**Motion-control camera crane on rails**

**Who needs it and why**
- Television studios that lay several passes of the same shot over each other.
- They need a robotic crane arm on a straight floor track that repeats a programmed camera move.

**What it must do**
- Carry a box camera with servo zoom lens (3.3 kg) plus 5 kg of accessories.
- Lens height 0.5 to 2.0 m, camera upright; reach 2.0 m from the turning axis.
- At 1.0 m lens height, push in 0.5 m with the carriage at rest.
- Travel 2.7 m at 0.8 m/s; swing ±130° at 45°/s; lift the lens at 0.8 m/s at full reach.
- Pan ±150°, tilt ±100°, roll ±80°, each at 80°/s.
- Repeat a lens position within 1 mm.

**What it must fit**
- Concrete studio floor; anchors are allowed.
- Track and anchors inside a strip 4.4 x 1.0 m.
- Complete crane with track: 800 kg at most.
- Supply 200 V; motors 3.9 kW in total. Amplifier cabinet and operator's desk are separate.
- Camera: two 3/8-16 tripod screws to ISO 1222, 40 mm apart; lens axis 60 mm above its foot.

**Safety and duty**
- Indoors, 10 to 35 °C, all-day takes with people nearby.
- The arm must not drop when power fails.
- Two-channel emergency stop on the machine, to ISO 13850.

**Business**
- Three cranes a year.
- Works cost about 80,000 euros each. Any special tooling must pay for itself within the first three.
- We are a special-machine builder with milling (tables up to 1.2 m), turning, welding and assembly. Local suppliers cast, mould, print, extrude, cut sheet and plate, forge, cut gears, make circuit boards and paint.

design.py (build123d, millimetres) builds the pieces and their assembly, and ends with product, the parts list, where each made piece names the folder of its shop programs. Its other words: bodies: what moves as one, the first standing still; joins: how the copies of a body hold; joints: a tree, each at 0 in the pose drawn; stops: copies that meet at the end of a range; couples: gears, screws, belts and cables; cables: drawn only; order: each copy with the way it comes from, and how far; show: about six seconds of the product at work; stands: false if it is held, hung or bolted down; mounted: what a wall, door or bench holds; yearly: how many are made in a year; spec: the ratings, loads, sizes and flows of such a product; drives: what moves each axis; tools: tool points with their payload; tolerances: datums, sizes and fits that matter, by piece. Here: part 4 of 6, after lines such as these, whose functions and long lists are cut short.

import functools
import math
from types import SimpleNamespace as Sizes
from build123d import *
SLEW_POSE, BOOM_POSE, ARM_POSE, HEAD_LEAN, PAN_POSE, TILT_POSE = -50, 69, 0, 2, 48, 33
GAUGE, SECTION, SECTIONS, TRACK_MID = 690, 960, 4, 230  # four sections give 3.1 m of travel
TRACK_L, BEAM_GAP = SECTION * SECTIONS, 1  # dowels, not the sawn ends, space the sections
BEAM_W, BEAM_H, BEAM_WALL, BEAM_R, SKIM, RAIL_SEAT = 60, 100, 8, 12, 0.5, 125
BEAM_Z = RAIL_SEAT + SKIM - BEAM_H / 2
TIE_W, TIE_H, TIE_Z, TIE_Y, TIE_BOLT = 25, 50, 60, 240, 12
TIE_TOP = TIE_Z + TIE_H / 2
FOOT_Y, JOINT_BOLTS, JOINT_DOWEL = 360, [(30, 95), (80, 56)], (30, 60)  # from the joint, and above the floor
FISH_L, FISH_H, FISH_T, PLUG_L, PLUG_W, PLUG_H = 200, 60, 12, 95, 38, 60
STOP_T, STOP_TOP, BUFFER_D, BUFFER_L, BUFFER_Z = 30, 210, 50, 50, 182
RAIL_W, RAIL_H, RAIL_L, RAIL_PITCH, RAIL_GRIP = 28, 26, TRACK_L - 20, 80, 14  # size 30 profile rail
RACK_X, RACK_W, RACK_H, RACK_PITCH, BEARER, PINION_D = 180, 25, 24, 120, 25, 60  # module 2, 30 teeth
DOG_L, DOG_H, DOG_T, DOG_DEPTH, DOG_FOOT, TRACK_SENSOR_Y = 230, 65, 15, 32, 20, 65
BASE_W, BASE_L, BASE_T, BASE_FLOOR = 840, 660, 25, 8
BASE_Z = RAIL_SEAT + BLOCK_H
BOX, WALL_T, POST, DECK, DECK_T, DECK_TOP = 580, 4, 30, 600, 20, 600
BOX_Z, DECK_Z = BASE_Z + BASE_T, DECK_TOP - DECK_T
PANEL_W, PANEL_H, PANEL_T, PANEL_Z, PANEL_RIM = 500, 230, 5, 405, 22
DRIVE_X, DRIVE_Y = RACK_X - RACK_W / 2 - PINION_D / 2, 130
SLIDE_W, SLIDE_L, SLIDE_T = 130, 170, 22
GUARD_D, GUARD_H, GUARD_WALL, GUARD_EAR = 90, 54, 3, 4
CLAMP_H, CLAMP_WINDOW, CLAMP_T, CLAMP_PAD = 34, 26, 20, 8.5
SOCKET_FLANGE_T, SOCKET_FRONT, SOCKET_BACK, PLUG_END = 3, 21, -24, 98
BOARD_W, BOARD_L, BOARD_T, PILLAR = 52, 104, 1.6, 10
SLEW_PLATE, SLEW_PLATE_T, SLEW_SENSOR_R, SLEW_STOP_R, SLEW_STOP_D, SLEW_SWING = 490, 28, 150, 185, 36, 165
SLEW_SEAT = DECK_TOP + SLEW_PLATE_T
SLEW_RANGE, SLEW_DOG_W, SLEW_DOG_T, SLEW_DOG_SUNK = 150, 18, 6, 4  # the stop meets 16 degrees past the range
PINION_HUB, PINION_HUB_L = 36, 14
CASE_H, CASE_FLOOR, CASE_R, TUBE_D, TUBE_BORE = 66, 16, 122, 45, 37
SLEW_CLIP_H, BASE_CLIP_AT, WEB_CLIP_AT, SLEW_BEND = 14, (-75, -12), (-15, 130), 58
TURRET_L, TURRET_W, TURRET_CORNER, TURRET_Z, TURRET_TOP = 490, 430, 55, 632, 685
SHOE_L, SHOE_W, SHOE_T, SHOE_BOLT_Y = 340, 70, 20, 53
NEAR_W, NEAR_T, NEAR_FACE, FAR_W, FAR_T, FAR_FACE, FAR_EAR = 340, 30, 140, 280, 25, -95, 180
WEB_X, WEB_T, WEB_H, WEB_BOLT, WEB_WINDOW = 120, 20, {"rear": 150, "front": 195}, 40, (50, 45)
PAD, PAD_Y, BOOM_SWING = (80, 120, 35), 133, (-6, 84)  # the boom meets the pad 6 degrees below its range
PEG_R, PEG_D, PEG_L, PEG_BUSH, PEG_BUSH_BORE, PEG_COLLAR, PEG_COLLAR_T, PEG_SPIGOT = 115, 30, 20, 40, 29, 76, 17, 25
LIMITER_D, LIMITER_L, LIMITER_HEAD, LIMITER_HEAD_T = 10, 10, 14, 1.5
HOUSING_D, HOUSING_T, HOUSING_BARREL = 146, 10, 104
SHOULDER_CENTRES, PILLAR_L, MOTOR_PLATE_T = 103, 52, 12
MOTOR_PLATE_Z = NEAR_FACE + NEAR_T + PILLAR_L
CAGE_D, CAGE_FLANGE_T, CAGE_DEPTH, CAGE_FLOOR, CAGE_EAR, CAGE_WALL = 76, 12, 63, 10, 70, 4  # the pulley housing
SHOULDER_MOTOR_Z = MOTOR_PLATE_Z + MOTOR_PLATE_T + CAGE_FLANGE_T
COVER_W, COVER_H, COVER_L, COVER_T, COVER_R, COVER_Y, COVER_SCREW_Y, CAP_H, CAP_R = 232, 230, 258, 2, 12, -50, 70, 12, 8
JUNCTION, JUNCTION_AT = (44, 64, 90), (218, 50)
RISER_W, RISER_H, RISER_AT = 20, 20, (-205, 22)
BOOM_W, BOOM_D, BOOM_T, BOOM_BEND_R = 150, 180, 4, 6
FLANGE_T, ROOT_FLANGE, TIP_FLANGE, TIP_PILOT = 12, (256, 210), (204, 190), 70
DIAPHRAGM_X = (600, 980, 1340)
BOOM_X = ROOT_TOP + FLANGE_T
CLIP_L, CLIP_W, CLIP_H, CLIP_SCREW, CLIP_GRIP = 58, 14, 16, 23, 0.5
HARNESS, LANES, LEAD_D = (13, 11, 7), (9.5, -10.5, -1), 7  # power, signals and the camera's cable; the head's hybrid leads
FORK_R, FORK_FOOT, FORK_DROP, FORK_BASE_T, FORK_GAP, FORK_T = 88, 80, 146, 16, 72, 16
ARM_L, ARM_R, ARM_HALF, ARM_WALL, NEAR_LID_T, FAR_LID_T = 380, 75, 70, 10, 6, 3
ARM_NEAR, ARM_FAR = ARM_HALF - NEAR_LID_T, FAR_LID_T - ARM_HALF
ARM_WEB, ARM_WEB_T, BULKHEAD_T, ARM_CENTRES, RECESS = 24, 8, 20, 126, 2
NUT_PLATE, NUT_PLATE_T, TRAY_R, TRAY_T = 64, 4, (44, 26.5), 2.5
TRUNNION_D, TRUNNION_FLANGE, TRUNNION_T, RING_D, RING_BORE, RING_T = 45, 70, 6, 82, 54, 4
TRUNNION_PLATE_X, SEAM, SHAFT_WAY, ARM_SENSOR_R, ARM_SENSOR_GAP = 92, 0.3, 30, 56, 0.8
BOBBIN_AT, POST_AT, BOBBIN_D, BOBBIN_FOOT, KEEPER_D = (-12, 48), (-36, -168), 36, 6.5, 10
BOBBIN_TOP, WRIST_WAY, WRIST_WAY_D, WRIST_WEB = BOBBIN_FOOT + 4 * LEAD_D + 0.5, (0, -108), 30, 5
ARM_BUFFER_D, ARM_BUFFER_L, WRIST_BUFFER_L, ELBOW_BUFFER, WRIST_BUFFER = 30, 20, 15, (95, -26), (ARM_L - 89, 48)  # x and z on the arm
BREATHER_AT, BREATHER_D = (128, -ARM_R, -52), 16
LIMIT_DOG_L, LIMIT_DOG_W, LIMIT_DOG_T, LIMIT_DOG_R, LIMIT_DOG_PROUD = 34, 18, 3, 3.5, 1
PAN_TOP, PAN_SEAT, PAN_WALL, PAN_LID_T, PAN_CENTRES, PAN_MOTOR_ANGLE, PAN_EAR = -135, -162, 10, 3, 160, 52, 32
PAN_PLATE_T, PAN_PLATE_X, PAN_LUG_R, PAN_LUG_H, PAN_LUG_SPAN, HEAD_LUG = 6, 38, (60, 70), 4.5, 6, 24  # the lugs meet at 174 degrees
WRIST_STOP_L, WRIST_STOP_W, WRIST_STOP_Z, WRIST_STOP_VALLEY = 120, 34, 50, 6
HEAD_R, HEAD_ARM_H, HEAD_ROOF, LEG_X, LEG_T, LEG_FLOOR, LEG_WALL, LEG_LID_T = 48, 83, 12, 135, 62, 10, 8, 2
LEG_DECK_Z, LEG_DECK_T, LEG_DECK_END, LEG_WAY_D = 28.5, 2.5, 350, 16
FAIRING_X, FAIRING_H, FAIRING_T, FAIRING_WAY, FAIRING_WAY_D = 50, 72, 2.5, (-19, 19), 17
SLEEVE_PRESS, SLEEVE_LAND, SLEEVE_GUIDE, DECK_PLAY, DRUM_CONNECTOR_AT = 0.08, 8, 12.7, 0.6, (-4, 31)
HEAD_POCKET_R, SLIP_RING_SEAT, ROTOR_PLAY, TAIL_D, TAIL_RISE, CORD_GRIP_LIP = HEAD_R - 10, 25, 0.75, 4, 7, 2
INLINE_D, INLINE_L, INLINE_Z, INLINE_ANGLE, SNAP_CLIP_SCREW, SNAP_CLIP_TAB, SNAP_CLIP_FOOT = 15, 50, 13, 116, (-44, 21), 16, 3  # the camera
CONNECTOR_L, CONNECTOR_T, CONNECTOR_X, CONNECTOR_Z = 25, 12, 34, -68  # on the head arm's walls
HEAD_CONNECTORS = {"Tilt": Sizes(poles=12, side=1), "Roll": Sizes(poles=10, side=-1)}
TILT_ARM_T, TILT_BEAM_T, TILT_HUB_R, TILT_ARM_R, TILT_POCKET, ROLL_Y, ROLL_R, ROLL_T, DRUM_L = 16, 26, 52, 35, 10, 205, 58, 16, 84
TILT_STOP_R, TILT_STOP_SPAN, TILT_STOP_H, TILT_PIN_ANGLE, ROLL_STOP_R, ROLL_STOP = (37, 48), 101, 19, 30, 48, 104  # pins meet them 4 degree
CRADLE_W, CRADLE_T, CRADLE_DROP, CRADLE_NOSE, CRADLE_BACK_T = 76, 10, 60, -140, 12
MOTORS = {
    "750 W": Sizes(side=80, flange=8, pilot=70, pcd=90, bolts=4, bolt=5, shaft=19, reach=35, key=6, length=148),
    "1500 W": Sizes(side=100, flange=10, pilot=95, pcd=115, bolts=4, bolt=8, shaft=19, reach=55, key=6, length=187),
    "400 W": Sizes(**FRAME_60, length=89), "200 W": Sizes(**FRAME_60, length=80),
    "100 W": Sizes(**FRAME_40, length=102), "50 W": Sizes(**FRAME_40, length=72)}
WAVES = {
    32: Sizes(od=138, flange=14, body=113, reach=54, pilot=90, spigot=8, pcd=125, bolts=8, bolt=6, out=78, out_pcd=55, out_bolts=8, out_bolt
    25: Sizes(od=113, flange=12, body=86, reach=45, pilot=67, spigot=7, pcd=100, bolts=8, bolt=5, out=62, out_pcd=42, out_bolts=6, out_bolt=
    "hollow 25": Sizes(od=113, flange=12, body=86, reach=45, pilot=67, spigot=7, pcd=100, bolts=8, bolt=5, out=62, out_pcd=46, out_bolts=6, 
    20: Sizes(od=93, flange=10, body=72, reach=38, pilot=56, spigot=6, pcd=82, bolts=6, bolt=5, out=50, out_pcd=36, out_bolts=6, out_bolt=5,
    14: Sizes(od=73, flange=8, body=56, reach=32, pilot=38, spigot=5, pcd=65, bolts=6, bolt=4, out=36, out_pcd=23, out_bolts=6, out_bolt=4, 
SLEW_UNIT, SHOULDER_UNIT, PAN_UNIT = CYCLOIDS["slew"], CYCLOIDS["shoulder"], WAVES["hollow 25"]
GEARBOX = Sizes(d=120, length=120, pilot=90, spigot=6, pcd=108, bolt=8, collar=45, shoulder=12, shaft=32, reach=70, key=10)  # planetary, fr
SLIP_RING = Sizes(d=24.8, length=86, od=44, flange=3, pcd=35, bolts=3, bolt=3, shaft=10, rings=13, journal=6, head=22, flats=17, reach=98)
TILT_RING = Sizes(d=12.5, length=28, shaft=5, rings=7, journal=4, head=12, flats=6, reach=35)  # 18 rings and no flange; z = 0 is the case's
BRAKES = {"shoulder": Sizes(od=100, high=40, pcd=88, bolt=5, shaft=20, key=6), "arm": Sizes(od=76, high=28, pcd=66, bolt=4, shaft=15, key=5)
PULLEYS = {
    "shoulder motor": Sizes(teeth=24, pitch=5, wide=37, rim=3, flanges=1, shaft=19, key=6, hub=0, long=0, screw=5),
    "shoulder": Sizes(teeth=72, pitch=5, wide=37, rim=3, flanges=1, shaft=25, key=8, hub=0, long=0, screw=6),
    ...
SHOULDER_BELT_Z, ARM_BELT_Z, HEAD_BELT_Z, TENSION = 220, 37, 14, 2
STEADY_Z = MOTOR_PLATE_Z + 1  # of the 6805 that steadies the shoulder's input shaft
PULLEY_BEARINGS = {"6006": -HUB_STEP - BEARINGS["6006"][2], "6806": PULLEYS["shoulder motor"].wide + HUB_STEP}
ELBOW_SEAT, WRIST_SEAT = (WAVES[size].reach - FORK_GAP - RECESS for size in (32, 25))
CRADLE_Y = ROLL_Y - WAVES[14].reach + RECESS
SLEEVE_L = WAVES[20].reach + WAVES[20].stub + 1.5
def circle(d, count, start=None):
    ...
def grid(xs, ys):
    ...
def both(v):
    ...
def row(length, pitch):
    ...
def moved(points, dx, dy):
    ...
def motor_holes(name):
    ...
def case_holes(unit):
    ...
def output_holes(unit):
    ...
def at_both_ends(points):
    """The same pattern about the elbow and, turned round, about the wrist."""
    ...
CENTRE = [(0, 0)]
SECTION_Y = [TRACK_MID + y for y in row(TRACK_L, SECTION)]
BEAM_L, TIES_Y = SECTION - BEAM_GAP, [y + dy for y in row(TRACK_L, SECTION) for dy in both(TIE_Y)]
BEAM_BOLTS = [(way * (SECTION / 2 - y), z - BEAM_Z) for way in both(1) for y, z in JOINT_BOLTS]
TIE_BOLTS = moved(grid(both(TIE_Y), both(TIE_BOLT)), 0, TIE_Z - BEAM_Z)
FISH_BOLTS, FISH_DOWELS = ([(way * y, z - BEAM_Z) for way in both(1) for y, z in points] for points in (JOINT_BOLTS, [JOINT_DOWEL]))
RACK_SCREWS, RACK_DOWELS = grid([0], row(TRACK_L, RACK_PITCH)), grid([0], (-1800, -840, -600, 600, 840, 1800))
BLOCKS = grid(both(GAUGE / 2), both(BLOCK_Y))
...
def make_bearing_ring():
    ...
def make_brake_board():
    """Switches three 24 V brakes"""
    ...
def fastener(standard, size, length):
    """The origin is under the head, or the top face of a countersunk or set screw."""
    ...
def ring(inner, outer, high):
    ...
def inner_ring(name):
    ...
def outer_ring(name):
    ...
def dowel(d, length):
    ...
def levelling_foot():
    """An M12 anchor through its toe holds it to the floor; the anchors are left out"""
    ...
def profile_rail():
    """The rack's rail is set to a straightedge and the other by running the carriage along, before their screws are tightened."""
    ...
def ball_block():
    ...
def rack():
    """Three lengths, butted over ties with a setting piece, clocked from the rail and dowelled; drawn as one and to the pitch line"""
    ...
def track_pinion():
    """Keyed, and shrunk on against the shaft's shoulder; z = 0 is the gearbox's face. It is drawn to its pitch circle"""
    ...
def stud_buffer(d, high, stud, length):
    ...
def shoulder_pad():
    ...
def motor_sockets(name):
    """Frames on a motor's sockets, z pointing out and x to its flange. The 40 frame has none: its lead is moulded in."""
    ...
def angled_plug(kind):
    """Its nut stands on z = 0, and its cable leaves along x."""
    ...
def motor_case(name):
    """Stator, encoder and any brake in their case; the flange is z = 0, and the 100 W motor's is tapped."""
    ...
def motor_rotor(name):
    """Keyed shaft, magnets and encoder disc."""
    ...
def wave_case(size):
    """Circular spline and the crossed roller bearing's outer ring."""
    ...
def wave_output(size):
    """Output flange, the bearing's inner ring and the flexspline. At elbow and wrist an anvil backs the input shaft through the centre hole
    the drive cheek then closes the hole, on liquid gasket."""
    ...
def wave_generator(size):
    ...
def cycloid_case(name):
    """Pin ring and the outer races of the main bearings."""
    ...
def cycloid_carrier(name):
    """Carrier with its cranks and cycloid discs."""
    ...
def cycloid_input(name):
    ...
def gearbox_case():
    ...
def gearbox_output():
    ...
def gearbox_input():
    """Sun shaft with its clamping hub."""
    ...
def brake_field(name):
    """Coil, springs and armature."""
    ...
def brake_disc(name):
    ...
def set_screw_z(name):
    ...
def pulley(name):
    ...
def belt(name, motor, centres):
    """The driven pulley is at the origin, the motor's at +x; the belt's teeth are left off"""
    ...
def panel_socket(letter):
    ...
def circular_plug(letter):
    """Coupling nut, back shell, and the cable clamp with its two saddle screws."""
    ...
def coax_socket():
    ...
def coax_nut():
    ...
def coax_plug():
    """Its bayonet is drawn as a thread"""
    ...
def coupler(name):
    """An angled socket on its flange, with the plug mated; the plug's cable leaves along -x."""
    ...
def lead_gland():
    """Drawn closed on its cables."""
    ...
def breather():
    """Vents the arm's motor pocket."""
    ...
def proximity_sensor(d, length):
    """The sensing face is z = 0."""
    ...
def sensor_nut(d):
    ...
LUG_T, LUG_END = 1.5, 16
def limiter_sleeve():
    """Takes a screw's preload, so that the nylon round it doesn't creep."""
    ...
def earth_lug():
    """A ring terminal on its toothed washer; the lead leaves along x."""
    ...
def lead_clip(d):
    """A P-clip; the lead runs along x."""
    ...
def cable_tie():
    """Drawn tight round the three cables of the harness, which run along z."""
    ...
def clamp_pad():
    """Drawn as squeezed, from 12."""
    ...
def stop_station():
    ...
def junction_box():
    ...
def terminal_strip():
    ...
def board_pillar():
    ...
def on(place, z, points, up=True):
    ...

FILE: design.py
def sideways(place, way, points):
    return [place * Plane(origin=p, z_dir=way).location for p in points]


def plugged(side, y, way):
    """A piece in a beam's end, against the inner wall, its x along way."""
    wall = GAUGE / 2 - BEAM_W / 2 + BEAM_WALL
    return frame((side * (wall if way == side else wall + PLUG_W), y, BEAM_Z), (0, way, 0), (way, 0, 0))


def across(place, at, way, side):
    """A frame on a bundle of cables: z runs along it, and x as near to side as it can."""
    way, side = Vector(way).normalized(), Vector(side)
    return place * frame(at, side - way * side.dot(way), way)


def plug_on(motor, name, kind, turn=0):
    """Turned by 0, its cable leaves toward the motor's flange."""
    return motor * motor_sockets(name)[kind] * Rot(0, 0, turn)


def set_screw(place, name, length):
    return sideways(place, (0, 1, 0), [(0, PULLEYS[name].shaft / 2 + length, set_screw_z(name))])


BEAMS = [Pos(side * GAUGE / 2, y, BEAM_Z) * Rot(0, 0, 90 - 90 * side) for y in SECTION_Y for side in both(1)]
TIES = [Pos(0, TRACK_MID + y, TIE_Z) for y in TIES_Y]
RACK_BEARER = Pos(RACK_X, TRACK_MID, TIE_TOP)
FISH_PLATES = [frame((side * (GAUGE - BEAM_W) / 2, y + SECTION / 2, BEAM_Z), (0, -side, 0), (-side, 0, 0)) for y in SECTION_Y[:-1] for side in both(1)]
TIE_HEADS = [p for b in BEAMS for p in sideways(b, (1, 0, 0), [(BEAM_W / 2, y, z) for y, z in TIE_BOLTS])]
JOINT_HEADS = [p for f in FISH_PLATES for p in on(f, -BEAM_W, FISH_BOLTS, False)]
END_STOPS = [plugged(side, TRACK_MID + way * (TRACK_L - BEAM_GAP) / 2, way) for way in both(1) for side in both(1)]
RAILS = [Pos(x, TRACK_MID, RAIL_SEAT) for x in both(GAUGE / 2)]
RACK = RACK_BEARER * Pos(0, 0, BEARER)
DOGS = [tie * frame((-RACK_X, 0, TIE_H / 2), (0, way, 0), (way, 0, 0)) for way, tie in ((-1, TIES[0]), (1, TIES[-1]))]
SLIDE = Pos(DRIVE_X, DRIVE_Y, BASE_Z - SLIDE_T)
OUTRIGGER = Pos(*CLAMP_AT, BOX_Z)
CLAMP = OUTRIGGER * frame((0, 0, OUTRIGGER_T), (0, 1, 0), (1, 0, 0))
SLEW_SENSOR_Z, SENSOR_L = SLEW_SEAT + 0.5, 58
SLEW_DOG = TURRET * Pos(0, 0, TURRET_Z + SLEW_DOG_SUNK - SLEW_DOG_T)
RISER = TURRET * Pos(*RISER_AT, TURRET_TOP) * Rot(0, 0, 180)
SLEW_CLIPS = [Pos(*BASE_CLIP_AT, BASE_Z + BASE_FLOOR), WEBS[0] * Pos(*WEB_CLIP_AT, WEB_T) * Rot(0, 0, -90)]
REAR_WALL = frame((0, BOX / 2 - WALL_T, BOX_Z), (-1, 0, 0), (0, 1, 0))
EARTHS = [Pos(*BASE_EARTH, BOX_Z) * Rot(0, 0, 90), TURRET * Pos(*TURRET_EARTH, TURRET_TOP) * Rot(0, 0, 90), BOOM * Pos(*ROOT_EARTH, -BOOM_W / 2) * FLIP * Rot(0, 0, 90),
          ARM * Pos(*ARM_EARTH, ARM_WEB + ARM_WEB_T) * Rot(0, 0, 180), PANEL * Pos(*PANEL_EARTH) * FLIP, REAR_WALL * Pos(*WALL_EARTH) * FLIP * Rot(0, 0, -90),
          WRIST * Pos(*HANGER_EARTH, -FORK_GAP - FORK_T) * FLIP * Rot(0, 0, -90), LEG * Pos(*LEG_EARTH) * FLIP, ROLL_DRIVE * Pos(*YOKE_EARTH, ROLL_T) * Rot(0, 0, -90)]
LEAD_CLIP = EARTHS[2] * Pos(LEAD_CLIP_RUN, 0, 0)
LEG_CLIPS = [screw * Rot(0, 0, 180) * Pos(0, -LEAD_CLIP_TAB) for screw in on(LEG, LEG_DECK_Z + LEG_DECK_T, LEG_DECK_SCREWS[1:])]
HEAD_CLIPS = [ARM * Pos(*ARM_CLIP, ARM_HALF)] + on(TILT_ARM, TILT_POCKET, TILT_CLIPS, False)
LOOP = [across(WORLD, at, way, (0, 1, 0)) for at, way in (((-550, 175, 230), (-1, 0, 0)), ((-622, 175, 320), (0, 0, 1)), ((-565, 167, 500), (0.6, -0.05, 1)), ((-480, 165, 600), (1, 0, 0.95)),
                                                           ((-400, 165, 665), (1, 0.05, 0.65)))]
BOOM_LOOP = [across(TURRET, at, way, (0, -1, 0)) for at, way in (((280, 28, 850), (1, -0.3, 0.9)), ((352, 8, 955), (0.05, -0.15, 1)))] + [across(BOOM, (262, -170, 58), (0.66, 0.6, 0.45), (0, -0.3, 1))]
CABLE_TIES = LOOP[2:4] + BOOM_LOOP[2:]
SOCKET_PLACES = {letter: PANEL * Pos(-y, z, PANEL_T) for letter, (y, z) in SOCKETS.items()}
COAX_PLACES = on(PANEL, PANEL_T, COAX)
JUNCTION_PLACE = TURRET * Pos(*JUNCTION_AT, TURRET_TOP)
SHOULDER_PAD = WEBS[1] * Pos(0, PAD_Y, WEB_T)
FAR_CHEEK = SHOULDER * Pos(0, 0, FAR_FACE - FAR_T)
PEG, SHIELD = SHOULDER * Pos(0, -PEG_R, FAR_FACE), SHOULDER * Pos(0, 0, FAR_FACE)
SHOULDER_SENSOR_Z = -BOOM_W / 2 - LIMIT_DOG_PROUD - 2
SHOULDER_BRAKE = SHOULDER * Pos(0, 0, MOTOR_PLATE_Z + MOTOR_PLATE_T - RECESS) * Rot(0, 0, 90)
SHOULDER_INPUT = SHOULDER_DRIVE * Rot(0, 0, 90)
SHOULDER_PULLEY = SHOULDER * Pos(0, 0, SHOULDER_BELT_Z - PULLEYS["shoulder"].wide) * Rot(0, 0, 90)
SHOULDER_MOTOR_PULLEY = SHOULDER_MOTOR * Pos(0, 0, SHOULDER_MOTOR_Z - SHOULDER_BELT_Z) * Rot(0, 0, -90)
GUSSETS = [BOOM * frame((BOOM_X, side * BOOM_D / 2, z), (1, 0, 0), (0, 0, side)) for side in both(1) for z in both(68)] + [
    BOOM * frame((BOOM_X, y, side * BOOM_W / 2), (1, 0, 0), (0, -side, 0)) for side in both(1) for y in both(76)]
FORK_BASE = TIP_FACE * Pos(0, 0, FLANGE_T)
ARM_INPUTS = [drive * Rot(0, 0, -90) for drive in (ELBOW_DRIVE, WRIST_DRIVE)]
ARM_BRAKES = [drive * Pos(0, 0, BULKHEAD_T) * Rot(0, 0, 60) for drive in (ELBOW_DRIVE, WRIST_DRIVE)]
ARM_PULLEYS = [end * Pos(0, 0, ARM_BELT_Z) * Rot(0, 0, -90) for end in ARM_ENDS]
ARM_MOTOR_PULLEYS = [motor * Pos(0, 0, ARM_BELT_Z - ARM_WEB) for motor in ARM_MOTORS]
FORK_BEARINGS = [end * Pos(0, 0, ARM_NEAR + TRUNNION_STEP) for end in (FORK, WRIST)]
RINGS = [end * Pos(0, 0, FORK_GAP + FORK_T) for end in (FORK, WRIST)]
HEAD_PULLEYS = [drive * Pos(0, 0, HEAD_BELT_Z) for drive in (PAN_DRIVE, LEG)]
HEAD_MOTOR_PULLEYS = [PAN_MOTOR * Pos(0, 0, PAN_TOP + PAN_PLATE_T - PAN_SEAT - HEAD_BELT_Z) * FLIP, TILT_MOTOR * Pos(0, 0, HEAD_BELT_Z)]
COUPLER_PLACES = {name: ARM * Pos(*c.at, ARM_HALF) * Rot(0, 0, c.angle) for name, c in COUPLERS.items()}
CARRIAGE_PLUGS = [plug_on(TRACK_MOTOR, "750 W", "carriage", -90), plug_on(SLEW_MOTOR, "750 W", "carriage", 90)]

ENCODER_PLUGS = [plug_on(TRACK_MOTOR, "750 W", "encoder", -90), plug_on(SLEW_MOTOR, "750 W", "encoder", 90), plug_on(SHOULDER_MOTOR, "1500 W", "encoder", 75)]
SHOULDER_PLUG = plug_on(SHOULDER_MOTOR, "1500 W", "shoulder", 60)
ARM_PLUGS = [plug_on(motor, name, "arm") for motor, name in zip(ARM_MOTORS, ("400 W", "200 W"))]
ARM_BUFFERS = sideways(ARM, (0, -1, 0), [(x, -ARM_R, z) for x, z in (ELBOW_BUFFER, WRIST_BUFFER)]) + sideways(ARM, (0, 1, 0), [(WRIST_BUFFER[0], ARM_R, WRIST_BUFFER[1])])
ARM_SENSOR_Z, ARM_SENSOR_L = FORK_GAP - LIMIT_DOG_PROUD - ARM_SENSOR_GAP, 30
ARM_SENSORS = [end * Pos(*ARM_SENSOR[0], ARM_SENSOR_Z) * FLIP for end in ARM_ENDS]
LIMIT_DOGS = [BOOM * dog for dog in SHOULDER_DOGS] + [end * Pos(0, 0, FORK_GAP) * dog for end, pair in ((FORK, ELBOW_DOGS), (WRIST, WRIST_DOGS)) for dog in pair]
TILT_STOP = LEG * Pos(0, 0, -WAVES[20].flange)
FRAME_DOWELS = (on(FAR_CHEEK, -HOUSING_T, HOUSING_DOWELS) + on(FORK_BASE, 0, FORK_DOWELS) + on(RINGS[0], 0, RIB_DOWELS, False) + on(RINGS[1], 0, WRIST_DOWELS["near"], False)
                + on(WRIST, -FORK_GAP - FORK_T, WRIST_DOWELS["far"]))
STOP_PINS = on(TILT_ARM, 4, TILT_PIN) + on(ROLL_DRIVE, ROLL_T - 5, ROLL_PINS, False) + on(CRADLE_BACK, CRADLE_BACK_T - 2, ROLL_PIN, False)
FAIRING = PAN * Pos(0, 0, RECESS - HEAD_ARM_H)
CORD_GRIP = FAIRING * Pos(*FAIRING_WAY)
SLIP_RING_CASE = PAN * Pos(0, 0, RECESS - HEAD_ROOF - PILLAR)  # on pillars, under the heads of the output's screws
SLIP_RING_ROTOR = SLIP_RING_CASE * Rot(0, 0, -PAN_POSE)
SLEEVE = LEG * Pos(0, 0, -WAVES[20].reach)
TILT_RING_PLACE = SLEEVE * Pos(0, 0, SLEEVE_L - TILT_RING.length)
DRUM_CONNECTOR = ROLL_DRIVE * Pos(*DRUM_CONNECTOR_AT, ROLL_T)
SNAP_CLIP = HANGER * Pos(*SNAP_CLIP_SCREW, PAN_TOP + PAN_LID_T) * Rot(0, 0, INLINE_ANGLE) * Pos(-SNAP_CLIP_TAB, 0)
CONNECTOR_PLACES = {axis: PAN * frame((CONNECTOR_X, c.side * HEAD_POCKET_R, CONNECTOR_Z), (1, 0, 0), (0, -c.side, 0)) for axis, c in HEAD_CONNECTORS.items()}

# Cap screws are grade 12.9, button and countersunk heads 10.9; all, and the set screws, go in with threadlocker. The track's M10 bolts are tightened to 50 N m, about 30 kN.
CAP, BUTTON, SUNK, GRUB = "ISO4762", "ISO7380", "ISO10642", "ISO4026"
SCREWS = {  # name: body, standard, size, length, places
    "Tie bolt": ("track", CAP, 10, 80, TIE_HEADS),
    "Joint bolt": ("track", CAP, 10, 70, JOINT_HEADS),
    "End stop bolt": ("track", CAP, 10, 30, [p for b, ends in zip(BEAMS[:2] + BEAMS[-2:], (1, 0, 0, 1)) for p in sideways(b, (-1, 0, 0), [(-BEAM_W / 2, y, z) for y, z in BEAM_BOLTS[2 * ends:][:2]])]),
    "Bearer screw": ("track", SUNK, 8, 40, on(RACK_BEARER, BEARER, grid([0], TIES_Y))),
    "Rail screw": ("track", CAP, 8, 25, [p for r in RAILS for p in on(r, RAIL_GRIP, grid([0], row(TRACK_L, RAIL_PITCH)))]),
    "Rack screw": ("track", CAP, 6, 25, on(RACK, RACK_H - 7, RACK_SCREWS)),
    "Dog screw": ("track", CAP, 8, 35, [p for dog in DOGS for p in sideways(dog, (0, 1, 0), [(x, DOG_FOOT, 0) for x in (-2 * TIE_Y, 0)])]),
    "Block screw": ("carriage", CAP, 8, 25, on(WORLD, BOX_Z - 9, BLOCK_SCREWS)),
    "Post bolt": ("carriage", CAP, 12, 45, on(WORLD, BASE_Z, POSTS, False)),
    "Base blanking screw": ("carriage", BUTTON, 10, 16, on(WORLD, BOX_Z, BASE_BLANKS)),
    "Deck screw": ("carriage", SUNK, 12, 40, on(WORLD, DECK_TOP, POSTS)),
    "Panel screw": ("carriage", BUTTON, 4, 10, on(PANEL, PANEL_T, PANEL_SCREWS)),
    "Socket screw": ("carriage", CAP, 3, 8, on(PANEL, PANEL_T + SOCKET_FLANGE_T, SOCKET_SCREWS)),
    "Hatch screw": ("carriage", BUTTON, 4, 10, on(HATCH, PANEL_T, PANEL_SCREWS)),
    "Station screw": ("carriage", CAP, 5, 16, on(STOP_STATION, -WALL_T, STOP_BOX_SCREWS, False)),
    "Outrigger screw": ("carriage", CAP, 6, 16, on(OUTRIGGER, OUTRIGGER_T, OUTRIGGER_SCREWS)),
    "Clamp screw": ("carriage", CAP, 6, 40, on(OUTRIGGER, OUTRIGGER_T + CLAMP_H, grid([0], both(CLAMP_SCREW)))),
    "Slide screw": ("carriage", CAP, 10, 45, on(WORLD, BOX_Z, moved(SLIDE_SCREWS, DRIVE_X, DRIVE_Y))),
    "Gearbox screw": ("carriage", CAP, 8, 25, on(SLIDE, 9, circle(GEARBOX.pcd, 4), False)),
    "Track motor screw": ("carriage", CAP, 5, 16, on(TRACK_MOTOR, -8, motor_holes("750 W"), False)),
    "Guard screw": ("carriage", CAP, 4, 12, on(SLIDE, -GUARD_EAR, GUARD_SCREWS, False)),
    "Base earth screw": ("carriage", CAP, 5, 10, on(EARTHS[0], LUG_T, CENTRE)),
    "Box earth screw": ("carriage", CAP, 5, 6, [lug * Pos(0, 0, LUG_T) for lug in EARTHS[4:6]]),
    "Base board screw": ("carriage", CAP, 3, 6, on(BOARDS[0], PILLAR + BOARD_T, BOARD_HOLES)),
    "Base clip screw": ("carriage", CAP, 4, 20, on(SLEW_CLIPS[0], SLEW_CLIP_H, CLIP_SCREWS)),
    "Slew plate screw": ("carriage", CAP, 10, 35, on(WORLD, SLEW_SEAT - 11, SLEW_PLATE_SCREWS)),
    "Slew case screw": ("carriage", CAP, 10, 40, on(SLEW_DRIVE, SLEW_UNIT.flange, case_holes(SLEW_UNIT))),
    "Gear case screw": ("carriage", CAP, 8, 80, on(GEAR_CASE, 0, CASE_SCREWS, False)),
    "Slew motor screw": ("carriage", CAP, 5, 16, on(SLEW_MOTOR, -8, motor_holes("750 W"), False)),
    "Wheel screw": ("slew input", CAP, 5, 25, on(SLEW_WHEEL, 0, WHEEL_SCREWS, False)),
    "Slew pinion screw": ("slew motor", GRUB, 5, 8, sideways(SLEW_PINION, (0, 1, 0), [(0, MOTORS["750 W"].shaft / 2 + 8, -PINION_HUB_L / 2)])),
    "Turret screw": ("turret", CAP, 10, 35, on(TURRET, TURRET_TOP, output_holes(SLEW_UNIT))),
    "Slew dog screw": ("turret", SUNK, 5, 16, on(SLEW_DOG, 0, SLEW_DOG_SCREWS, False)),
    "Tube screw": ("turret", CAP, 4, 12, on(TURRET, TURRET_TOP + 6, TUBE_SCREWS)),
    "Shoe bolt": ("turret", CAP, 12, 40, on(TURRET, TURRET_TOP + SHOE_T, SHOE_HOLES)),
    "Near web bolt": ("turret", CAP, 10, 30, on(SHOULDER, NEAR_FACE + NEAR_T - 11, WEB_BOLTS)),
    "Far web bolt": ("turret", CAP, 10, 30, on(FAR_CHEEK, 11, WEB_BOLTS, False)),
    "Pad screw": ("turret", CAP, 6, 25, on(SHOULDER_PAD, 12, PAD_SCREWS)),
    "Peg screw": ("turret", CAP, 10, 40, on(PEG, -FAR_T, PEG_SCREWS, False)),
    "Shield screw": ("turret", CAP, 6, 20, on(SHIELD, LIMITER_L, SHIELD_SCREWS)),
    "Junction screw": ("turret", CAP, 5, 12, on(JUNCTION_PLACE, 4, JUNCTION_SCREWS)),
    "Turret earth screw": ("turret", CAP, 5, 10, on(EARTHS[1], LUG_T, CENTRE)),
    "Riser screw": ("turret", CAP, 8, 25, on(RISER, RISER_H - 9, CENTRE)),
    "Loop clip screw": ("turret", CAP, 4, 25, on(RISER, RISER_H + CLIP_H, CLIP_SCREWS)),
    "Web clip screw": ("turret", CAP, 4, 20, on(SLEW_CLIPS[1], SLEW_CLIP_H, CLIP_SCREWS)),
    "Carrier screw": ("turret", CAP, 12, 30, on(SHOULDER, NEAR_FACE + NEAR_T - 13, output_holes(SHOULDER_UNIT))),
    "Pillar screw": ("turret", CAP, 8, 80, on(SHOULDER, MOTOR_PLATE_Z + MOTOR_PLATE_T, PILLARS)),
    "Shoulder motor screw": ("turret", CAP, 8, 25, on(SHOULDER_MOTOR, -10, motor_holes("1500 W"), False)),
    "Tension screw": ("turret", CAP, 6, 25, on(CAGE, CAGE_FLANGE_T, CAGE_SCREWS)),
    "Shoulder brake screw": ("turret", CAP, 5, 50, on(SHOULDER_BRAKE, BRAKES["shoulder"].high, circle(BRAKES["shoulder"].pcd, 3, 0))),
    "Cover screw": ("turret", BUTTON, 5, 10, [p for s in both(1) for p in sideways(COVER, (s, 0, 0), [(s * COVER_W / 2, y, PILLAR_L + MOTOR_PLATE_T / 2) for y in both(COVER_SCREW_Y)])]),
    "Housing screw": ("turret", CAP, 8, 25, on(FAR_CHEEK, -HOUSING_T, HOUSING_SCREWS, False)),
    "Shoulder pulley screw": ("shoulder input", GRUB, 6, 30, set_screw(SHOULDER_PULLEY, "shoulder", 30)),
    "Shoulder motor pulley screw": ("shoulder motor", GRUB, 5, 6, set_screw(SHOULDER_MOTOR_PULLEY, "shoulder motor", 6)),
    "Shoulder case screw": ("boom", CAP, 10, 40, on(BOOM, BOOM_W / 2 + SHOULDER_UNIT.flange, case_holes(SHOULDER_UNIT))),
    "Pivot screw": ("boom", CAP, 8, 25, on(PIVOT, PIVOT_T, PIVOT_SCREWS)),
    "Shoulder dog screw": ("boom", SUNK, 3, 10, [p for dog in LIMIT_DOGS[:2] for p in on(dog, 0, LIMIT_DOG_SCREWS, False)]),
    "Boom earth screw": ("boom", CAP, 5, 10, on(EARTHS[2], LUG_T, CENTRE)),
    "Lead clip screw": ("boom", CAP, 4, 8, on(LEAD_CLIP, LUG_T, [(0, LEAD_CLIP_TAB)])),
    "Boom bolt": ("boom", CAP, 12, 30, on(ROOT_FACE, FLANGE_T, ROOT_BOLTS)),
    "Clip screw": ("boom", CAP, 4, 20, on(BOOM, BOOM_W / 2 + CLIP_H, CLIP_HOLES)),
    "Tip bolt": ("boom", CAP, 8, 25, on(TIP_FACE, 0, TIP_BOLTS, False)),
    "Fork screw": ("boom", CAP, 8, 25, on(FORK_BASE, 9, FORK_SCREWS, False)),
    "Fork blanking screw": ("boom", CAP, 8, 12, sideways(FORK_BASE, (1, 0, 0), FORK_BLANK)),
    "Rib screw": ("boom", CAP, 8, 20, on(FORK, FORK_GAP + FORK_T - 9, RIB_SCREWS)),
    "Elbow stop screw": ("boom", CAP, 8, 25, on(FORK_BASE, 6, ELBOW_STOP_SCREWS, False)),
    "Elbow dog screw": ("boom", SUNK, 3, 10, [p for dog in LIMIT_DOGS[2:4] for p in on(dog, 0, LIMIT_DOG_SCREWS, False)]),
    "Elbow output screw": ("boom", CAP, 10, 30, on(FORK, -FORK_GAP - FORK_T, output_holes(WAVES[32]), False)),
    "Elbow ring screw": ("boom", BUTTON, 4, 10, on(RINGS[0], RING_T, RING_SCREWS)),
    "Elbow case screw": ("arm", CAP, 6, 25, on(ELBOW_DRIVE, -WAVES[32].flange, case_holes(WAVES[32]), False)),
    "Wrist case screw": ("arm", CAP, 5, 20, on(WRIST_DRIVE, -WAVES[25].flange, case_holes(WAVES[25]), False)),
    "Arm brake screw": ("arm", CAP, 4, 35, [p for b in ARM_BRAKES for p in on(b, BRAKES["arm"].high, circle(BRAKES["arm"].pcd, 3, 0))]),
    "Arm motor screw": ("arm", CAP, 4, 20, [p for m in ARM_MOTORS for p in on(m, -8, motor_holes("400 W"), False)]),
    "Arm board screw": ("arm", CAP, 3, 6, on(BOARDS[1], PILLAR + BOARD_T, BOARD_HOLES)),
    "Terminal screw": ("arm", CAP, 3, 10, on(ARM, ARM_WEB + ARM_WEB_T + 4, TERMINAL_SCREWS)),
    "Arm earth screw": ("arm", CAP, 5, 8, on(EARTHS[3], LUG_T, CENTRE)),
    "Trunnion screw": ("arm", SUNK, 4, 12, [p for end in ARM_ENDS for p in on(end, ARM_HALF, TRUNNION_SCREWS)]),
    "Trunnion plate screw": ("arm", SUNK, 4, 16, on(ARM, ARM_HALF, at_both_ends(PLATE_SCREWS))),
    "Belt lid screw": ("arm", SUNK, 4, 16, on(ARM, ARM_HALF, BELT_LID_SCREWS)),
    "Coupler plate screw": ("arm", SUNK, 4, 16, on(ARM, ARM_HALF, COUPLER_PLATE_SCREWS)),
    "Tray screw": ("arm", BUTTON, 3, 10, on(ARM, ARM_WEB + ARM_WEB_T + TRAY_T, at_both_ends(TRAY_SCREWS))),
    "Motor lid screw": ("arm", SUNK, 3, 10, on(ARM, -ARM_HALF, ARM_LID_SCREWS, False)),
    "Coupler screw": ("arm", CAP, 3, 8, on(ARM, ARM_HALF + 2, COUPLER_HOLES)),
    "Arm clip screw": ("arm", BUTTON, 4, 6, on(HEAD_CLIPS[0], LUG_T, [(0, LEAD_CLIP_TAB)])),
    "Elbow pulley screw": ("elbow input", GRUB, 5, 25, set_screw(ARM_PULLEYS[0], "arm", 25)),
    "Wrist pulley screw": ("wrist input", GRUB, 5, 25, set_screw(ARM_PULLEYS[1], "arm", 25)),
    "Elbow motor pulley screw": ("elbow motor", GRUB, 4, 6, set_screw(ARM_MOTOR_PULLEYS[0], "arm motor", 6)),
    "Wrist motor pulley screw": ("wrist motor", GRUB, 4, 6, set_screw(ARM_MOTOR_PULLEYS[1], "arm motor", 6)),
    "Wrist output screw": ("hanger", CAP, 8, 25, on(WRIST, -FORK_GAP - FORK_T, output_holes(WAVES[25]), False)),
    "Wrist ring screw": ("hanger", BUTTON, 4, 10, on(RINGS[1], RING_T, RING_SCREWS)),
    "Cheek screw": ("hanger", CAP, 6, 20, on(WRIST, FORK_GAP + FORK_T - 7, WRIST_SCREWS["near"]) + on(WRIST, 7 - FORK_GAP - FORK_T, WRIST_SCREWS["far"], False)),
    "Wrist dog screw": ("hanger", SUNK, 3, 10, [p for dog in LIMIT_DOGS[4:] for p in on(dog, 0, LIMIT_DOG_SCREWS, False)]),
    "Bobbin screw": ("hanger", CAP, 5, 20, on(RINGS[1], 10, [POST_AT])),
    "Guide screw": ("hanger", CAP, 5, 45, on(RINGS[1], BOBBIN_TOP - 3, [BOBBIN_AT]) + on(RINGS[1], BOBBIN_TOP, [KEEPER_AT])),
    "Hanger earth screw": ("hanger", CAP, 5, 10, on(EARTHS[6], LUG_T, CENTRE)),
    "Pan case screw": ("hanger", CAP, 5, 20, on(PAN_DRIVE, -PAN_UNIT.flange, case_holes(PAN_UNIT), False)),
    "Pan lid screw": ("hanger", BUTTON, 4, 12, on(HANGER, PAN_TOP + PAN_LID_T, PAN_LID_SCREWS)),
    "Coupler clip screw": ("hanger", BUTTON, 3, 6, on(SNAP_CLIP, SNAP_CLIP_FOOT, [(SNAP_CLIP_TAB, 0)])),
    "Wrist stop screw": ("hanger", CAP, 5, 20, on(HANGER, PAN_TOP + PAN_LID_T + WRIST_STOP_VALLEY, WRIST_STOP_SCREWS)),
    "Pan plate screw": ("hanger", CAP, 4, 16, on(PAN_PLATE, PAN_PLATE_T, PAN_PLATE_SCREWS)),
    "Pan motor screw": ("hanger", SUNK, 4, 12, on(PAN_PLATE, 0, motor_holes("100 W"), False)),
    "Pan cover screw": ("hanger", BUTTON, 3, 8, on(PAN_PLATE, PAN_PLATE_T + 3, PAN_COVER_SCREWS)),
    "Pan pulley screw": ("pan input", GRUB, 4, 6, set_screw(HEAD_PULLEYS[0], "pan", 6)),
    "Pan motor pulley screw": ("pan motor", GRUB, 3, 5, set_screw(HEAD_MOTOR_PULLEYS[0], "head motor", 5)),
    "Pan output screw": ("head", CAP, 6, 20, on(PAN, RECESS - HEAD_ROOF, output_holes(PAN_UNIT), False)),

    "Slip ring screw": ("head", CAP, SLIP_RING.bolt, 8, on(SLIP_RING_CASE, -SLIP_RING.flange, SLIP_RING_SCREWS, False)),
    "Leg screw": ("head", CAP, 6, 25, on(LEG, LEG_FLOOR, LEG_SCREWS)),
    "Leg lid screw": ("head", BUTTON, 3, 8, on(LEG, LEG_T + LEG_LID_T, LEG_LID_SCREWS)),
    "Head earth screw": ("head", CAP, 5, 10, on(EARTHS[7], LUG_T, CENTRE)),
    "Leg deck screw": ("head", CAP, 4, 30, on(LEG, LEG_DECK_Z + LEG_DECK_T, LEG_DECK_SCREWS[:1]) + [clip * Pos(0, LEAD_CLIP_TAB, LUG_T) for clip in LEG_CLIPS]),
    "Fairing screw": ("head", BUTTON, 3, 8, on(FAIRING, -FAIRING_T, FAIRING_SCREWS, False)),
    "Tilt case screw": ("head", CAP, 5, 20, on(TILT_STOP, 0, TILT_CASE_SCREWS[2:], False)),
    "Tilt stop screw": ("head", CAP, 5, 40, on(TILT_STOP, -TILT_STOP_H, TILT_CASE_SCREWS[:2], False)),
    "Tilt motor screw": ("head", CAP, 4, 16, on(TILT_MOTOR, LEG_FLOOR, motor_holes("100 W"))),
    "Tilt pulley screw": ("tilt input", GRUB, 4, 8, set_screw(HEAD_PULLEYS[1], "tilt", 8)),
    "Tilt motor pulley screw": ("tilt motor", GRUB, 3, 5, set_screw(HEAD_MOTOR_PULLEYS[1], "head motor", 5)),
    "Tilt output screw": ("yoke", CAP, 5, 16, on(TILT_ARM, 6, output_holes(WAVES[20]), False)),
    "Bracket screw": ("yoke", CAP, 5, 30, on(TILT_ARM, TILT_BEAM_T - 6, grid([ROLL_Y + ROLL_T / 2], ROLL_SCREW_Y))),
    "Yoke clip screw": ("yoke", BUTTON, 4, 8, [clip * Pos(0, LEAD_CLIP_TAB, LUG_T) for clip in HEAD_CLIPS[1:]]),
    "Roll case screw": ("yoke", CAP, 4, 16, on(ROLL_DRIVE, -WAVES[14].flange, case_holes(WAVES[14]), False)),
    "Roll motor screw": ("yoke", CAP, 4, 12, on(ROLL_MOTOR, -6, motor_holes("50 W"), False)),
    "Drum screw": ("yoke", CAP, 4, 25, on(ROLL_DRIVE, 0, DRUM_SCREWS, False)),
    "Yoke earth screw": ("yoke", CAP, 5, 10, on(EARTHS[8], LUG_T, CENTRE)),
    "Roll output screw": ("cradle", CAP, 4, 12, on(CRADLE_BACK, CRADLE_BACK_T - 5, output_holes(WAVES[14]))),
    "Cradle screw": ("cradle", CAP, 5, 16, on(CRADLE, 6, grid(CRADLE_SCREW_X, [CRADLE_Y - CRADLE_BACK_T / 2]), False)),
    "Controller screw": ("cradle", CAP, 5, 16, on(CRADLE, -6, CONTROLLER_SCREWS, False)),
}


def each(places, piece):
    return [place * piece for place in places]


def screws(name):
    _, standard, size, length, places = SCREWS[name]
    return each(places, fastener(standard, size, length))


if __name__ == "__main__":
    assembly = Compound(children=[
        *each(BEAMS, make_track_beam()),  # Track beam
        *each(TIES, make_cross_tie()),  # Cross tie
        *each([head * FLIP for head in TIE_HEADS + JOINT_HEADS], make_crush_sleeve()),  # Crush sleeve
        RACK_BEARER * make_rack_bearer(),  # Rack bearer-1
        *each(FISH_PLATES, make_fish_plate()),  # Fish plate
        *each([p for f in FISH_PLATES for p in on(f, -BEAM_WALL, FISH_DOWELS)], dowel(8, 20)),  # Joint dowel
        *each(END_STOPS, make_end_stop()),  # End stop
        *each([p for s in END_STOPS for p in sideways(s, (-1, 0, 0), [(0, BUFFER_Z - BEAM_Z, PLUG_W / 2)])], stud_buffer(BUFFER_D, BUFFER_L, 8, 14)),  # Track buffer
        *each([p for b in BEAMS for p in on(b, -BEAM_Z, grid([0], both(FOOT_Y)))], levelling_foot()),  # Levelling foot
        *each(RAILS, profile_rail()),  # Rail
        RACK * rack(),  # Rack-1
        *each(on(RACK, RACK_H, RACK_DOWELS, False), dowel(6, 40)),  # Rack dowel
        *each(DOGS, make_track_dog()),  # Track dog
        *each(on(WORLD, RAIL_SEAT, BLOCKS), ball_block()),  # Ball block
        Pos(0, 0, BASE_Z) * make_base_plate(),  # Base plate-1
        *each(on(WORLD, BOX_Z, POSTS), make_corner_post()),  # Corner post
        frame((0, WALL_T - BOX / 2, BOX_Z), (1, 0, 0), (0, -1, 0)) * make_front_wall(),  # Front wall-1
        REAR_WALL * make_rear_wall(),  # Rear wall-1
        *each([side * Pos(0, BOX_Z - PANEL_Z, -WALL_T) for side in (PANEL, HATCH)], make_side_wall()),  # Side wall
        PANEL * make_connector_panel(),  # Connector panel-1
        HATCH * make_service_hatch(),  # Service hatch-1
        SOCKET_PLACES["A"] * panel_socket("A"),  # Panel socket A-1
        SOCKET_PLACES["B"] * panel_socket("B"),  # Panel socket B-1
        SOCKET_PLACES["C"] * panel_socket("C"),  # Panel socket C-1
        SOCKET_PLACES["D"] * panel_socket("D"),  # Panel socket D-1
        SOCKET_PLACES["E"] * panel_socket("E"),  # Panel socket E-1
        SOCKET_PLACES["F"] * panel_socket("F"),  # Panel socket F-1
        SOCKET_PLACES["G"] * panel_socket("G"),  # Panel socket G-1
        SOCKET_PLACES["H"] * panel_socket("H"),  # Panel socket H-1
        SOCKET_PLACES["J"] * panel_socket("J"),  # Panel socket J-1
        SOCKET_PLACES["K"] * panel_socket("K"),  # Panel socket K-1
        SOCKET_PLACES["L"] * panel_socket("L"),  # Panel socket L-1
        SOCKET_PLACES["M"] * panel_socket("M"),  # Panel socket M-1
        SOCKET_PLACES["N"] * panel_socket("N"),  # Panel socket N-1
        SOCKET_PLACES["P"] * panel_socket("P"),  # Panel socket P-1
        SOCKET_PLACES["A"] * circular_plug("A"),  # Circular plug A-1
        SOCKET_PLACES["B"] * circular_plug("B"),  # Circular plug B-1
        SOCKET_PLACES["C"] * circular_plug("C"),  # Circular plug C-1
        SOCKET_PLACES["D"] * circular_plug("D"),  # Circular plug D-1
        SOCKET_PLACES["E"] * circular_plug("E"),  # Circular plug E-1
        SOCKET_PLACES["F"] * circular_plug("F"),  # Circular plug F-1
        SOCKET_PLACES["G"] * circular_plug("G"),  # Circular plug G-1
        SOCKET_PLACES["H"] * circular_plug("H"),  # Circular plug H-1
        SOCKET_PLACES["J"] * circular_plug("J"),  # Circular plug J-1
        SOCKET_PLACES["K"] * circular_plug("K"),  # Circular plug K-1
        SOCKET_PLACES["L"] * circular_plug("L"),  # Circular plug L-1
        SOCKET_PLACES["M"] * circular_plug("M"),  # Circular plug M-1
        SOCKET_PLACES["N"] * circular_plug("N"),  # Circular plug N-1
        SOCKET_PLACES["P"] * circular_plug("P"),  # Circular plug P-1
        *each(COAX_PLACES, coax_socket()),  # Coax socket
        *each(on(PANEL, 0, COAX, False), coax_nut()),  # Coax nut
        *each(COAX_PLACES, coax_plug()),  # Coax plug
        STOP_STATION * stop_station(),  # Stop station-1
        OUTRIGGER * make_cable_outrigger(),  # Cable outrigger-1
        CLAMP * make_cable_clamp(),  # Cable clamp-1
        CLAMP * clamp_pad(),  # Clamp pad-1
        *each(EARTHS, earth_lug()),  # Earth lug
        *each([LEAD_CLIP] + HEAD_CLIPS[1:] + LEG_CLIPS, lead_clip(TAIL_D)),  # Lead clip
        HEAD_CLIPS[0] * lead_clip(LEAD_D),  # Head lead clip-1
        *each(CABLE_TIES, cable_tie()),  # Cable tie
        *each([p for b in BOARDS for p in on(b, 0, BOARD_HOLES)], board_pillar()),  # Board pillar
        *each([b * Pos(0, 0, PILLAR) for b in BOARDS], make_brake_board()),  # Brake board
        *each(on(WORLD, TIE_TOP + DOG_H + 2, TRACK_SENSORS) + on(WORLD, SLEW_SENSOR_Z, SLEW_SENSOR, False) + on(SHOULDER, SHOULDER_SENSOR_Z, SHOULDER_SENSOR, False), proximity_sensor(12, SENSOR_L)),  # Limit sensor
        *each(on(WORLD, BOX_Z, TRACK_SENSORS) + on(WORLD, DECK_TOP, SLEW_SENSOR, False) + on(FAR_CHEEK, 0, SHOULDER_SENSOR, False), sensor_nut(12)),  # Sensor nut
        SLIDE * make_gearbox_slide(),  # Gearbox slide-1
        SLIDE * make_pinion_guard(),  # Pinion guard-1
        TRACK_GEARBOX * gearbox_case(),  # Track gearbox-1
        TRACK_GEARBOX * gearbox_output(),  # Track gearbox output-1
        TRACK_GEARBOX * gearbox_input(),  # Track gearbox input-1
        TRACK_GEARBOX * track_pinion(),  # Track pinion-1
        TRACK_MOTOR * motor_case("750 W"),  # Track motor-1
        TRACK_MOTOR * motor_rotor("750 W"),  # Track rotor-1
        Pos(0, 0, DECK_Z) * make_deck(),  # Deck-1
        *each(on(WORLD, DECK_TOP - 14, SLEW_DOWELS) + on(TURRET, TURRET_TOP - 13, SHOE_PINS), dowel(8, 28)),  # Long dowel
        Pos(0, 0, DECK_TOP) * make_slew_plate(),  # Slew plate-1
        Pos(*SLEW_STOP[0], SLEW_SEAT) * stud_buffer(SLEW_STOP_D, 19, 20, 25),  # Slew stop-1
        SLEW_DRIVE * cycloid_case("slew"),  # Slew reducer-1
        TURRET * SLEW_DRIVE * cycloid_carrier("slew"),  # Slew carrier-1
        SLEW_DRIVE * Rot(0, 0, -90) * cycloid_input("slew"),  # Slew input shaft-1
        SLEW_WHEEL * make_slew_wheel(),  # Slew wheel-1
        SLEW_PINION * make_slew_pinion(),  # Slew pinion-1
        GEAR_CASE * make_gear_case(),  # Gear case-1
        GEAR_CASE * ring(TUBE_D, 62.2, 8),  # Shaft seal-1
        SLEW_MOTOR * motor_case("750 W"),  # Slew motor-1
        SLEW_MOTOR * motor_rotor("750 W"),  # Slew rotor-1
        TURRET * Pos(0, 0, TURRET_Z) * make_turret_base(),  # Turret base-1
        SLEW_DOG * make_slew_dog(),  # Slew dog-1
        TURRET * Pos(0, 0, TURRET_TOP) * make_cable_tube(),  # Cable tube-1
        *each(SLEW_CLIPS, make_slew_clip()),  # Slew clip
        JUNCTION_PLACE * junction_box(),  # Junction box-1
        RISER * make_clip_riser(),  # Clip riser-1
        SHOES[0] * make_cheek_shoe(),  # Cheek shoe-1
        SHOES[1] * make_plain_shoe(),  # Plain shoe-1
        SHOULDER * Pos(0, 0, NEAR_FACE) * make_drive_cheek(),  # Drive cheek-1
        FAR_CHEEK * make_bearing_cheek(),  # Bearing cheek-1
        WEBS[1] * make_turret_web(),  # Turret web-1
        WEBS[0] * make_rear_web(),  # Rear web-1
        SHOULDER_PAD * shoulder_pad(),  # Shoulder pad-1
        PEG * make_stop_peg(),  # Stop peg-1
        PEG * Pos(0, 0, PEG_COLLAR_T) * ring(PEG_BUSH_BORE, PEG_BUSH, PEG_L),  # Peg bush-1
        SHIELD * make_groove_shield(),  # Groove shield-1
        *each(on(SHIELD, 0, SHIELD_SCREWS), limiter_sleeve()),  # Shield sleeve
        BOOM * Pos(0, 0, BOOM_W / 2) * cycloid_case("shoulder"),  # Shoulder reducer-1
        SHOULDER_DRIVE * cycloid_carrier("shoulder"),  # Shoulder carrier-1
        SHOULDER_INPUT * cycloid_input("shoulder"),  # Shoulder input shaft-1
        SHOULDER_PULLEY * pulley("shoulder"),  # Shoulder pulley-1
        SHOULDER_MOTOR_PULLEY * pulley("shoulder motor"),  # Shoulder motor pulley-1
        SHOULDER_PULLEY * Rot(0, 0, 180) * belt("shoulder", "shoulder", SHOULDER_CENTRES),  # Shoulder belt-1
        *each(on(SHOULDER, NEAR_FACE + NEAR_T, PILLARS), make_plate_pillar()),  # Plate pillar
        SHOULDER * Pos(0, 0, MOTOR_PLATE_Z) * make_motor_plate(),  # Motor plate-1
        SHOULDER * Pos(0, 0, STEADY_Z) * inner_ring("6805"),  # Steady inner ring-1
        SHOULDER * Pos(0, 0, STEADY_Z) * outer_ring("6805"),  # Steady outer ring-1
        CAGE * make_pulley_housing(),  # Pulley housing-1
        SHOULDER_MOTOR_PULLEY * Pos(0, 0, PULLEY_BEARINGS["6006"]) * inner_ring("6006"),  # Pulley inner ring-1
        SHOULDER_MOTOR_PULLEY * Pos(0, 0, PULLEY_BEARINGS["6006"]) * outer_ring("6006"),  # Pulley outer ring-1
        SHOULDER_MOTOR_PULLEY * Pos(0, 0, PULLEY_BEARINGS["6806"]) * inner_ring("6806"),  # Outboard inner ring-1
        SHOULDER_MOTOR_PULLEY * Pos(0, 0, PULLEY_BEARINGS["6806"]) * outer_ring("6806"),  # Outboard outer ring-1
        SHOULDER_MOTOR * motor_case("1500 W"),  # Shoulder motor-1
        SHOULDER_MOTOR * Rot(0, 0, -90) * motor_rotor("1500 W"),  # Shoulder rotor-1
        SHOULDER_PLUG * angled_plug("shoulder"),  # Shoulder motor plug-1
        *each(CARRIAGE_PLUGS, angled_plug("carriage")),  # Carriage motor plug
        *each(ENCODER_PLUGS, angled_plug("encoder")),  # Encoder plug
        *each(ARM_PLUGS, angled_plug("arm")),  # Arm motor plug
        SHOULDER_BRAKE * brake_field("shoulder"),  # Shoulder brake-1
        SHOULDER_BRAKE * brake_disc("shoulder"),  # Shoulder brake disc-1
        *each([COVER, COVER * Rot(0, 0, 180)], make_cover_half()),  # Cover half
        COVER * Pos(0, 0, COVER_L) * make_cover_cap(),  # Cover cap-1
        PIVOT * make_shoulder_pivot(),  # Shoulder pivot-1
        PIVOT * Pos(0, 0, PIVOT_SHOULDER) * inner_ring("6210"),  # Pivot inner ring-1
        PIVOT * Pos(0, 0, PIVOT_SHOULDER) * outer_ring("6210"),  # Pivot outer ring-1
        FAR_CHEEK * FLIP * make_pivot_housing(),  # Pivot housing-1
        *each(FRAME_DOWELS, dowel(6, 28)),  # Frame dowel
        BOOM * make_boom_root(),  # Boom root-1
        *each(LIMIT_DOGS, make_limit_dog()),  # Limit dog
        *each(on(ROOT_FACE, -10, ROOT_DOWELS), dowel(8, 20)),  # Short dowel
        ROOT_FACE * make_root_flange(),  # Root flange-1
        BOOM * Pos(0, 0, BOOM_W / 2 - BOOM_T) * make_boom_near_side(),  # Boom near side-1
        BOOM * Pos(0, 0, -BOOM_W / 2) * make_boom_far_side(),  # Boom far side-1
        BOOM * make_boom_top(),  # Boom top-1
        BOOM * make_boom_bottom(),  # Boom bottom-1
        *each([BOOM * Pos(x, 0, 0) * ACROSS for x in DIAPHRAGM_X], make_diaphragm()),  # Diaphragm

        *each(GUSSETS, make_gusset()),  # Gusset
        TIP_FACE * make_tip_flange(),  # Tip flange-1
        *each([BOOM * clip * Pos(0, 0, BOOM_W / 2) for clip in CLIPS] + [RISER * Pos(0, 0, RISER_H)], make_cable_clip()),  # Cable clip
        FORK_BASE * make_fork_base(),  # Fork base-1
        FORK * make_elbow_stop(),  # Elbow stop-1
        FORK * Pos(0, 0, -FORK_GAP - FORK_T) * make_elbow_drive_cheek(),  # Elbow drive cheek-1
        FORK * Pos(0, 0, FORK_GAP) * make_elbow_bearing_cheek(),  # Elbow bearing cheek-1
        *each(FORK_BEARINGS, inner_ring("6908")),  # Fork inner ring
        *each(FORK_BEARINGS, outer_ring("6908")),  # Fork outer ring
        RINGS[0] * make_bearing_ring(),  # Elbow ring-1
        RINGS[1] * make_bearing_ring(),  # Wrist ring-1
        ARM * make_arm_body(),  # Arm body-1
        *each(on(ARM, ARM_HALF, at_both_ends(PLATE_DOWELS), False), dowel(4, 14)),  # Plate dowel
        *each([end * Pos(0, 0, ARM_NEAR) for end in ARM_ENDS], make_trunnion_plate()),  # Trunnion plate
        ARM * Pos(0, 0, ARM_NEAR) * make_belt_lid(),  # Belt lid-1
        ARM * Pos(0, 0, ARM_NEAR) * make_coupler_plate(),  # Coupler plate-1
        *each([end * Pos(0, 0, ARM_WEB + ARM_WEB_T) for end in ARM_ENDS], make_belt_tray()),  # Belt tray
        ARM * Pos(0, 0, -ARM_HALF) * make_motor_lid(),  # Motor lid-1
        *each([end * Pos(0, 0, ARM_NEAR) for end in ARM_ENDS], make_trunnion()),  # Trunnion
        *each([end * Pos(0, 0, ARM_NEAR - TRUNNION_T) for end in ARM_ENDS], inner_ring("6002")),  # Input inner ring
        *each([end * Pos(0, 0, ARM_NEAR - TRUNNION_T) for end in ARM_ENDS], outer_ring("6002")),  # Input outer ring
        ELBOW_DRIVE * wave_case(32),  # Elbow reducer-1
        FORK * Pos(0, 0, ELBOW_SEAT) * wave_output(32),  # Elbow flexspline-1
        ARM_INPUTS[0] * wave_generator(32),  # Elbow wave generator-1
        WRIST_DRIVE * wave_case(25),  # Wrist reducer-1
        WRIST * Pos(0, 0, WRIST_SEAT) * wave_output(25),  # Wrist flexspline-1
        ARM_INPUTS[1] * wave_generator(25),  # Wrist wave generator-1
        *each(ARM_BRAKES, brake_field("arm")),  # Arm brake
        *each([shaft * Pos(0, 0, BULKHEAD_T) for shaft in ARM_INPUTS], brake_disc("arm")),  # Arm brake disc
        *each(ARM_PULLEYS, pulley("arm")),  # Arm pulley
        *each(ARM_MOTOR_PULLEYS, pulley("arm motor")),  # Arm motor pulley
        *each([end * Pos(0, 0, ARM_BELT_Z) for end in ARM_ENDS], belt("arm", "arm", ARM_CENTRES)),  # Arm belt
        *each([motor * Pos(0, 0, ARM_WEB_T) for motor in ARM_MOTORS], make_medium_nut_plate()),  # Medium nut plate
        ARM_MOTORS[0] * motor_case("400 W"),  # Elbow motor-1
        ARM_MOTORS[0] * motor_rotor("400 W"),  # Elbow rotor-1
        ARM_MOTORS[1] * motor_case("200 W"),  # Wrist motor-1
        ARM_MOTORS[1] * motor_rotor("200 W"),  # Wrist rotor-1
        ARM * Pos(STRIP_X, 0, ARM_WEB + ARM_WEB_T) * terminal_strip(),  # Terminal strip-1
        ARM * Pos(*GLAND, ARM_HALF) * lead_gland(),  # Lead gland-1
        *each(sideways(ARM, (0, -1, 0), [BREATHER_AT]), breather()),  # Breather
        COUPLER_PLACES["long"] * coupler("long"),  # Power coupler-1
        COUPLER_PLACES["short"] * coupler("short"),  # Signal coupler-1
        *each(ARM_SENSORS, proximity_sensor(8, ARM_SENSOR_L)),  # Arm sensor
        *each([p for end in ARM_ENDS for p in on(end, ARM_NEAR, ARM_SENSOR, False)], sensor_nut(8)),  # Arm sensor nut
        ARM_BUFFERS[0] * stud_buffer(ARM_BUFFER_D, ARM_BUFFER_L, 8, 10),  # Arm buffer-1
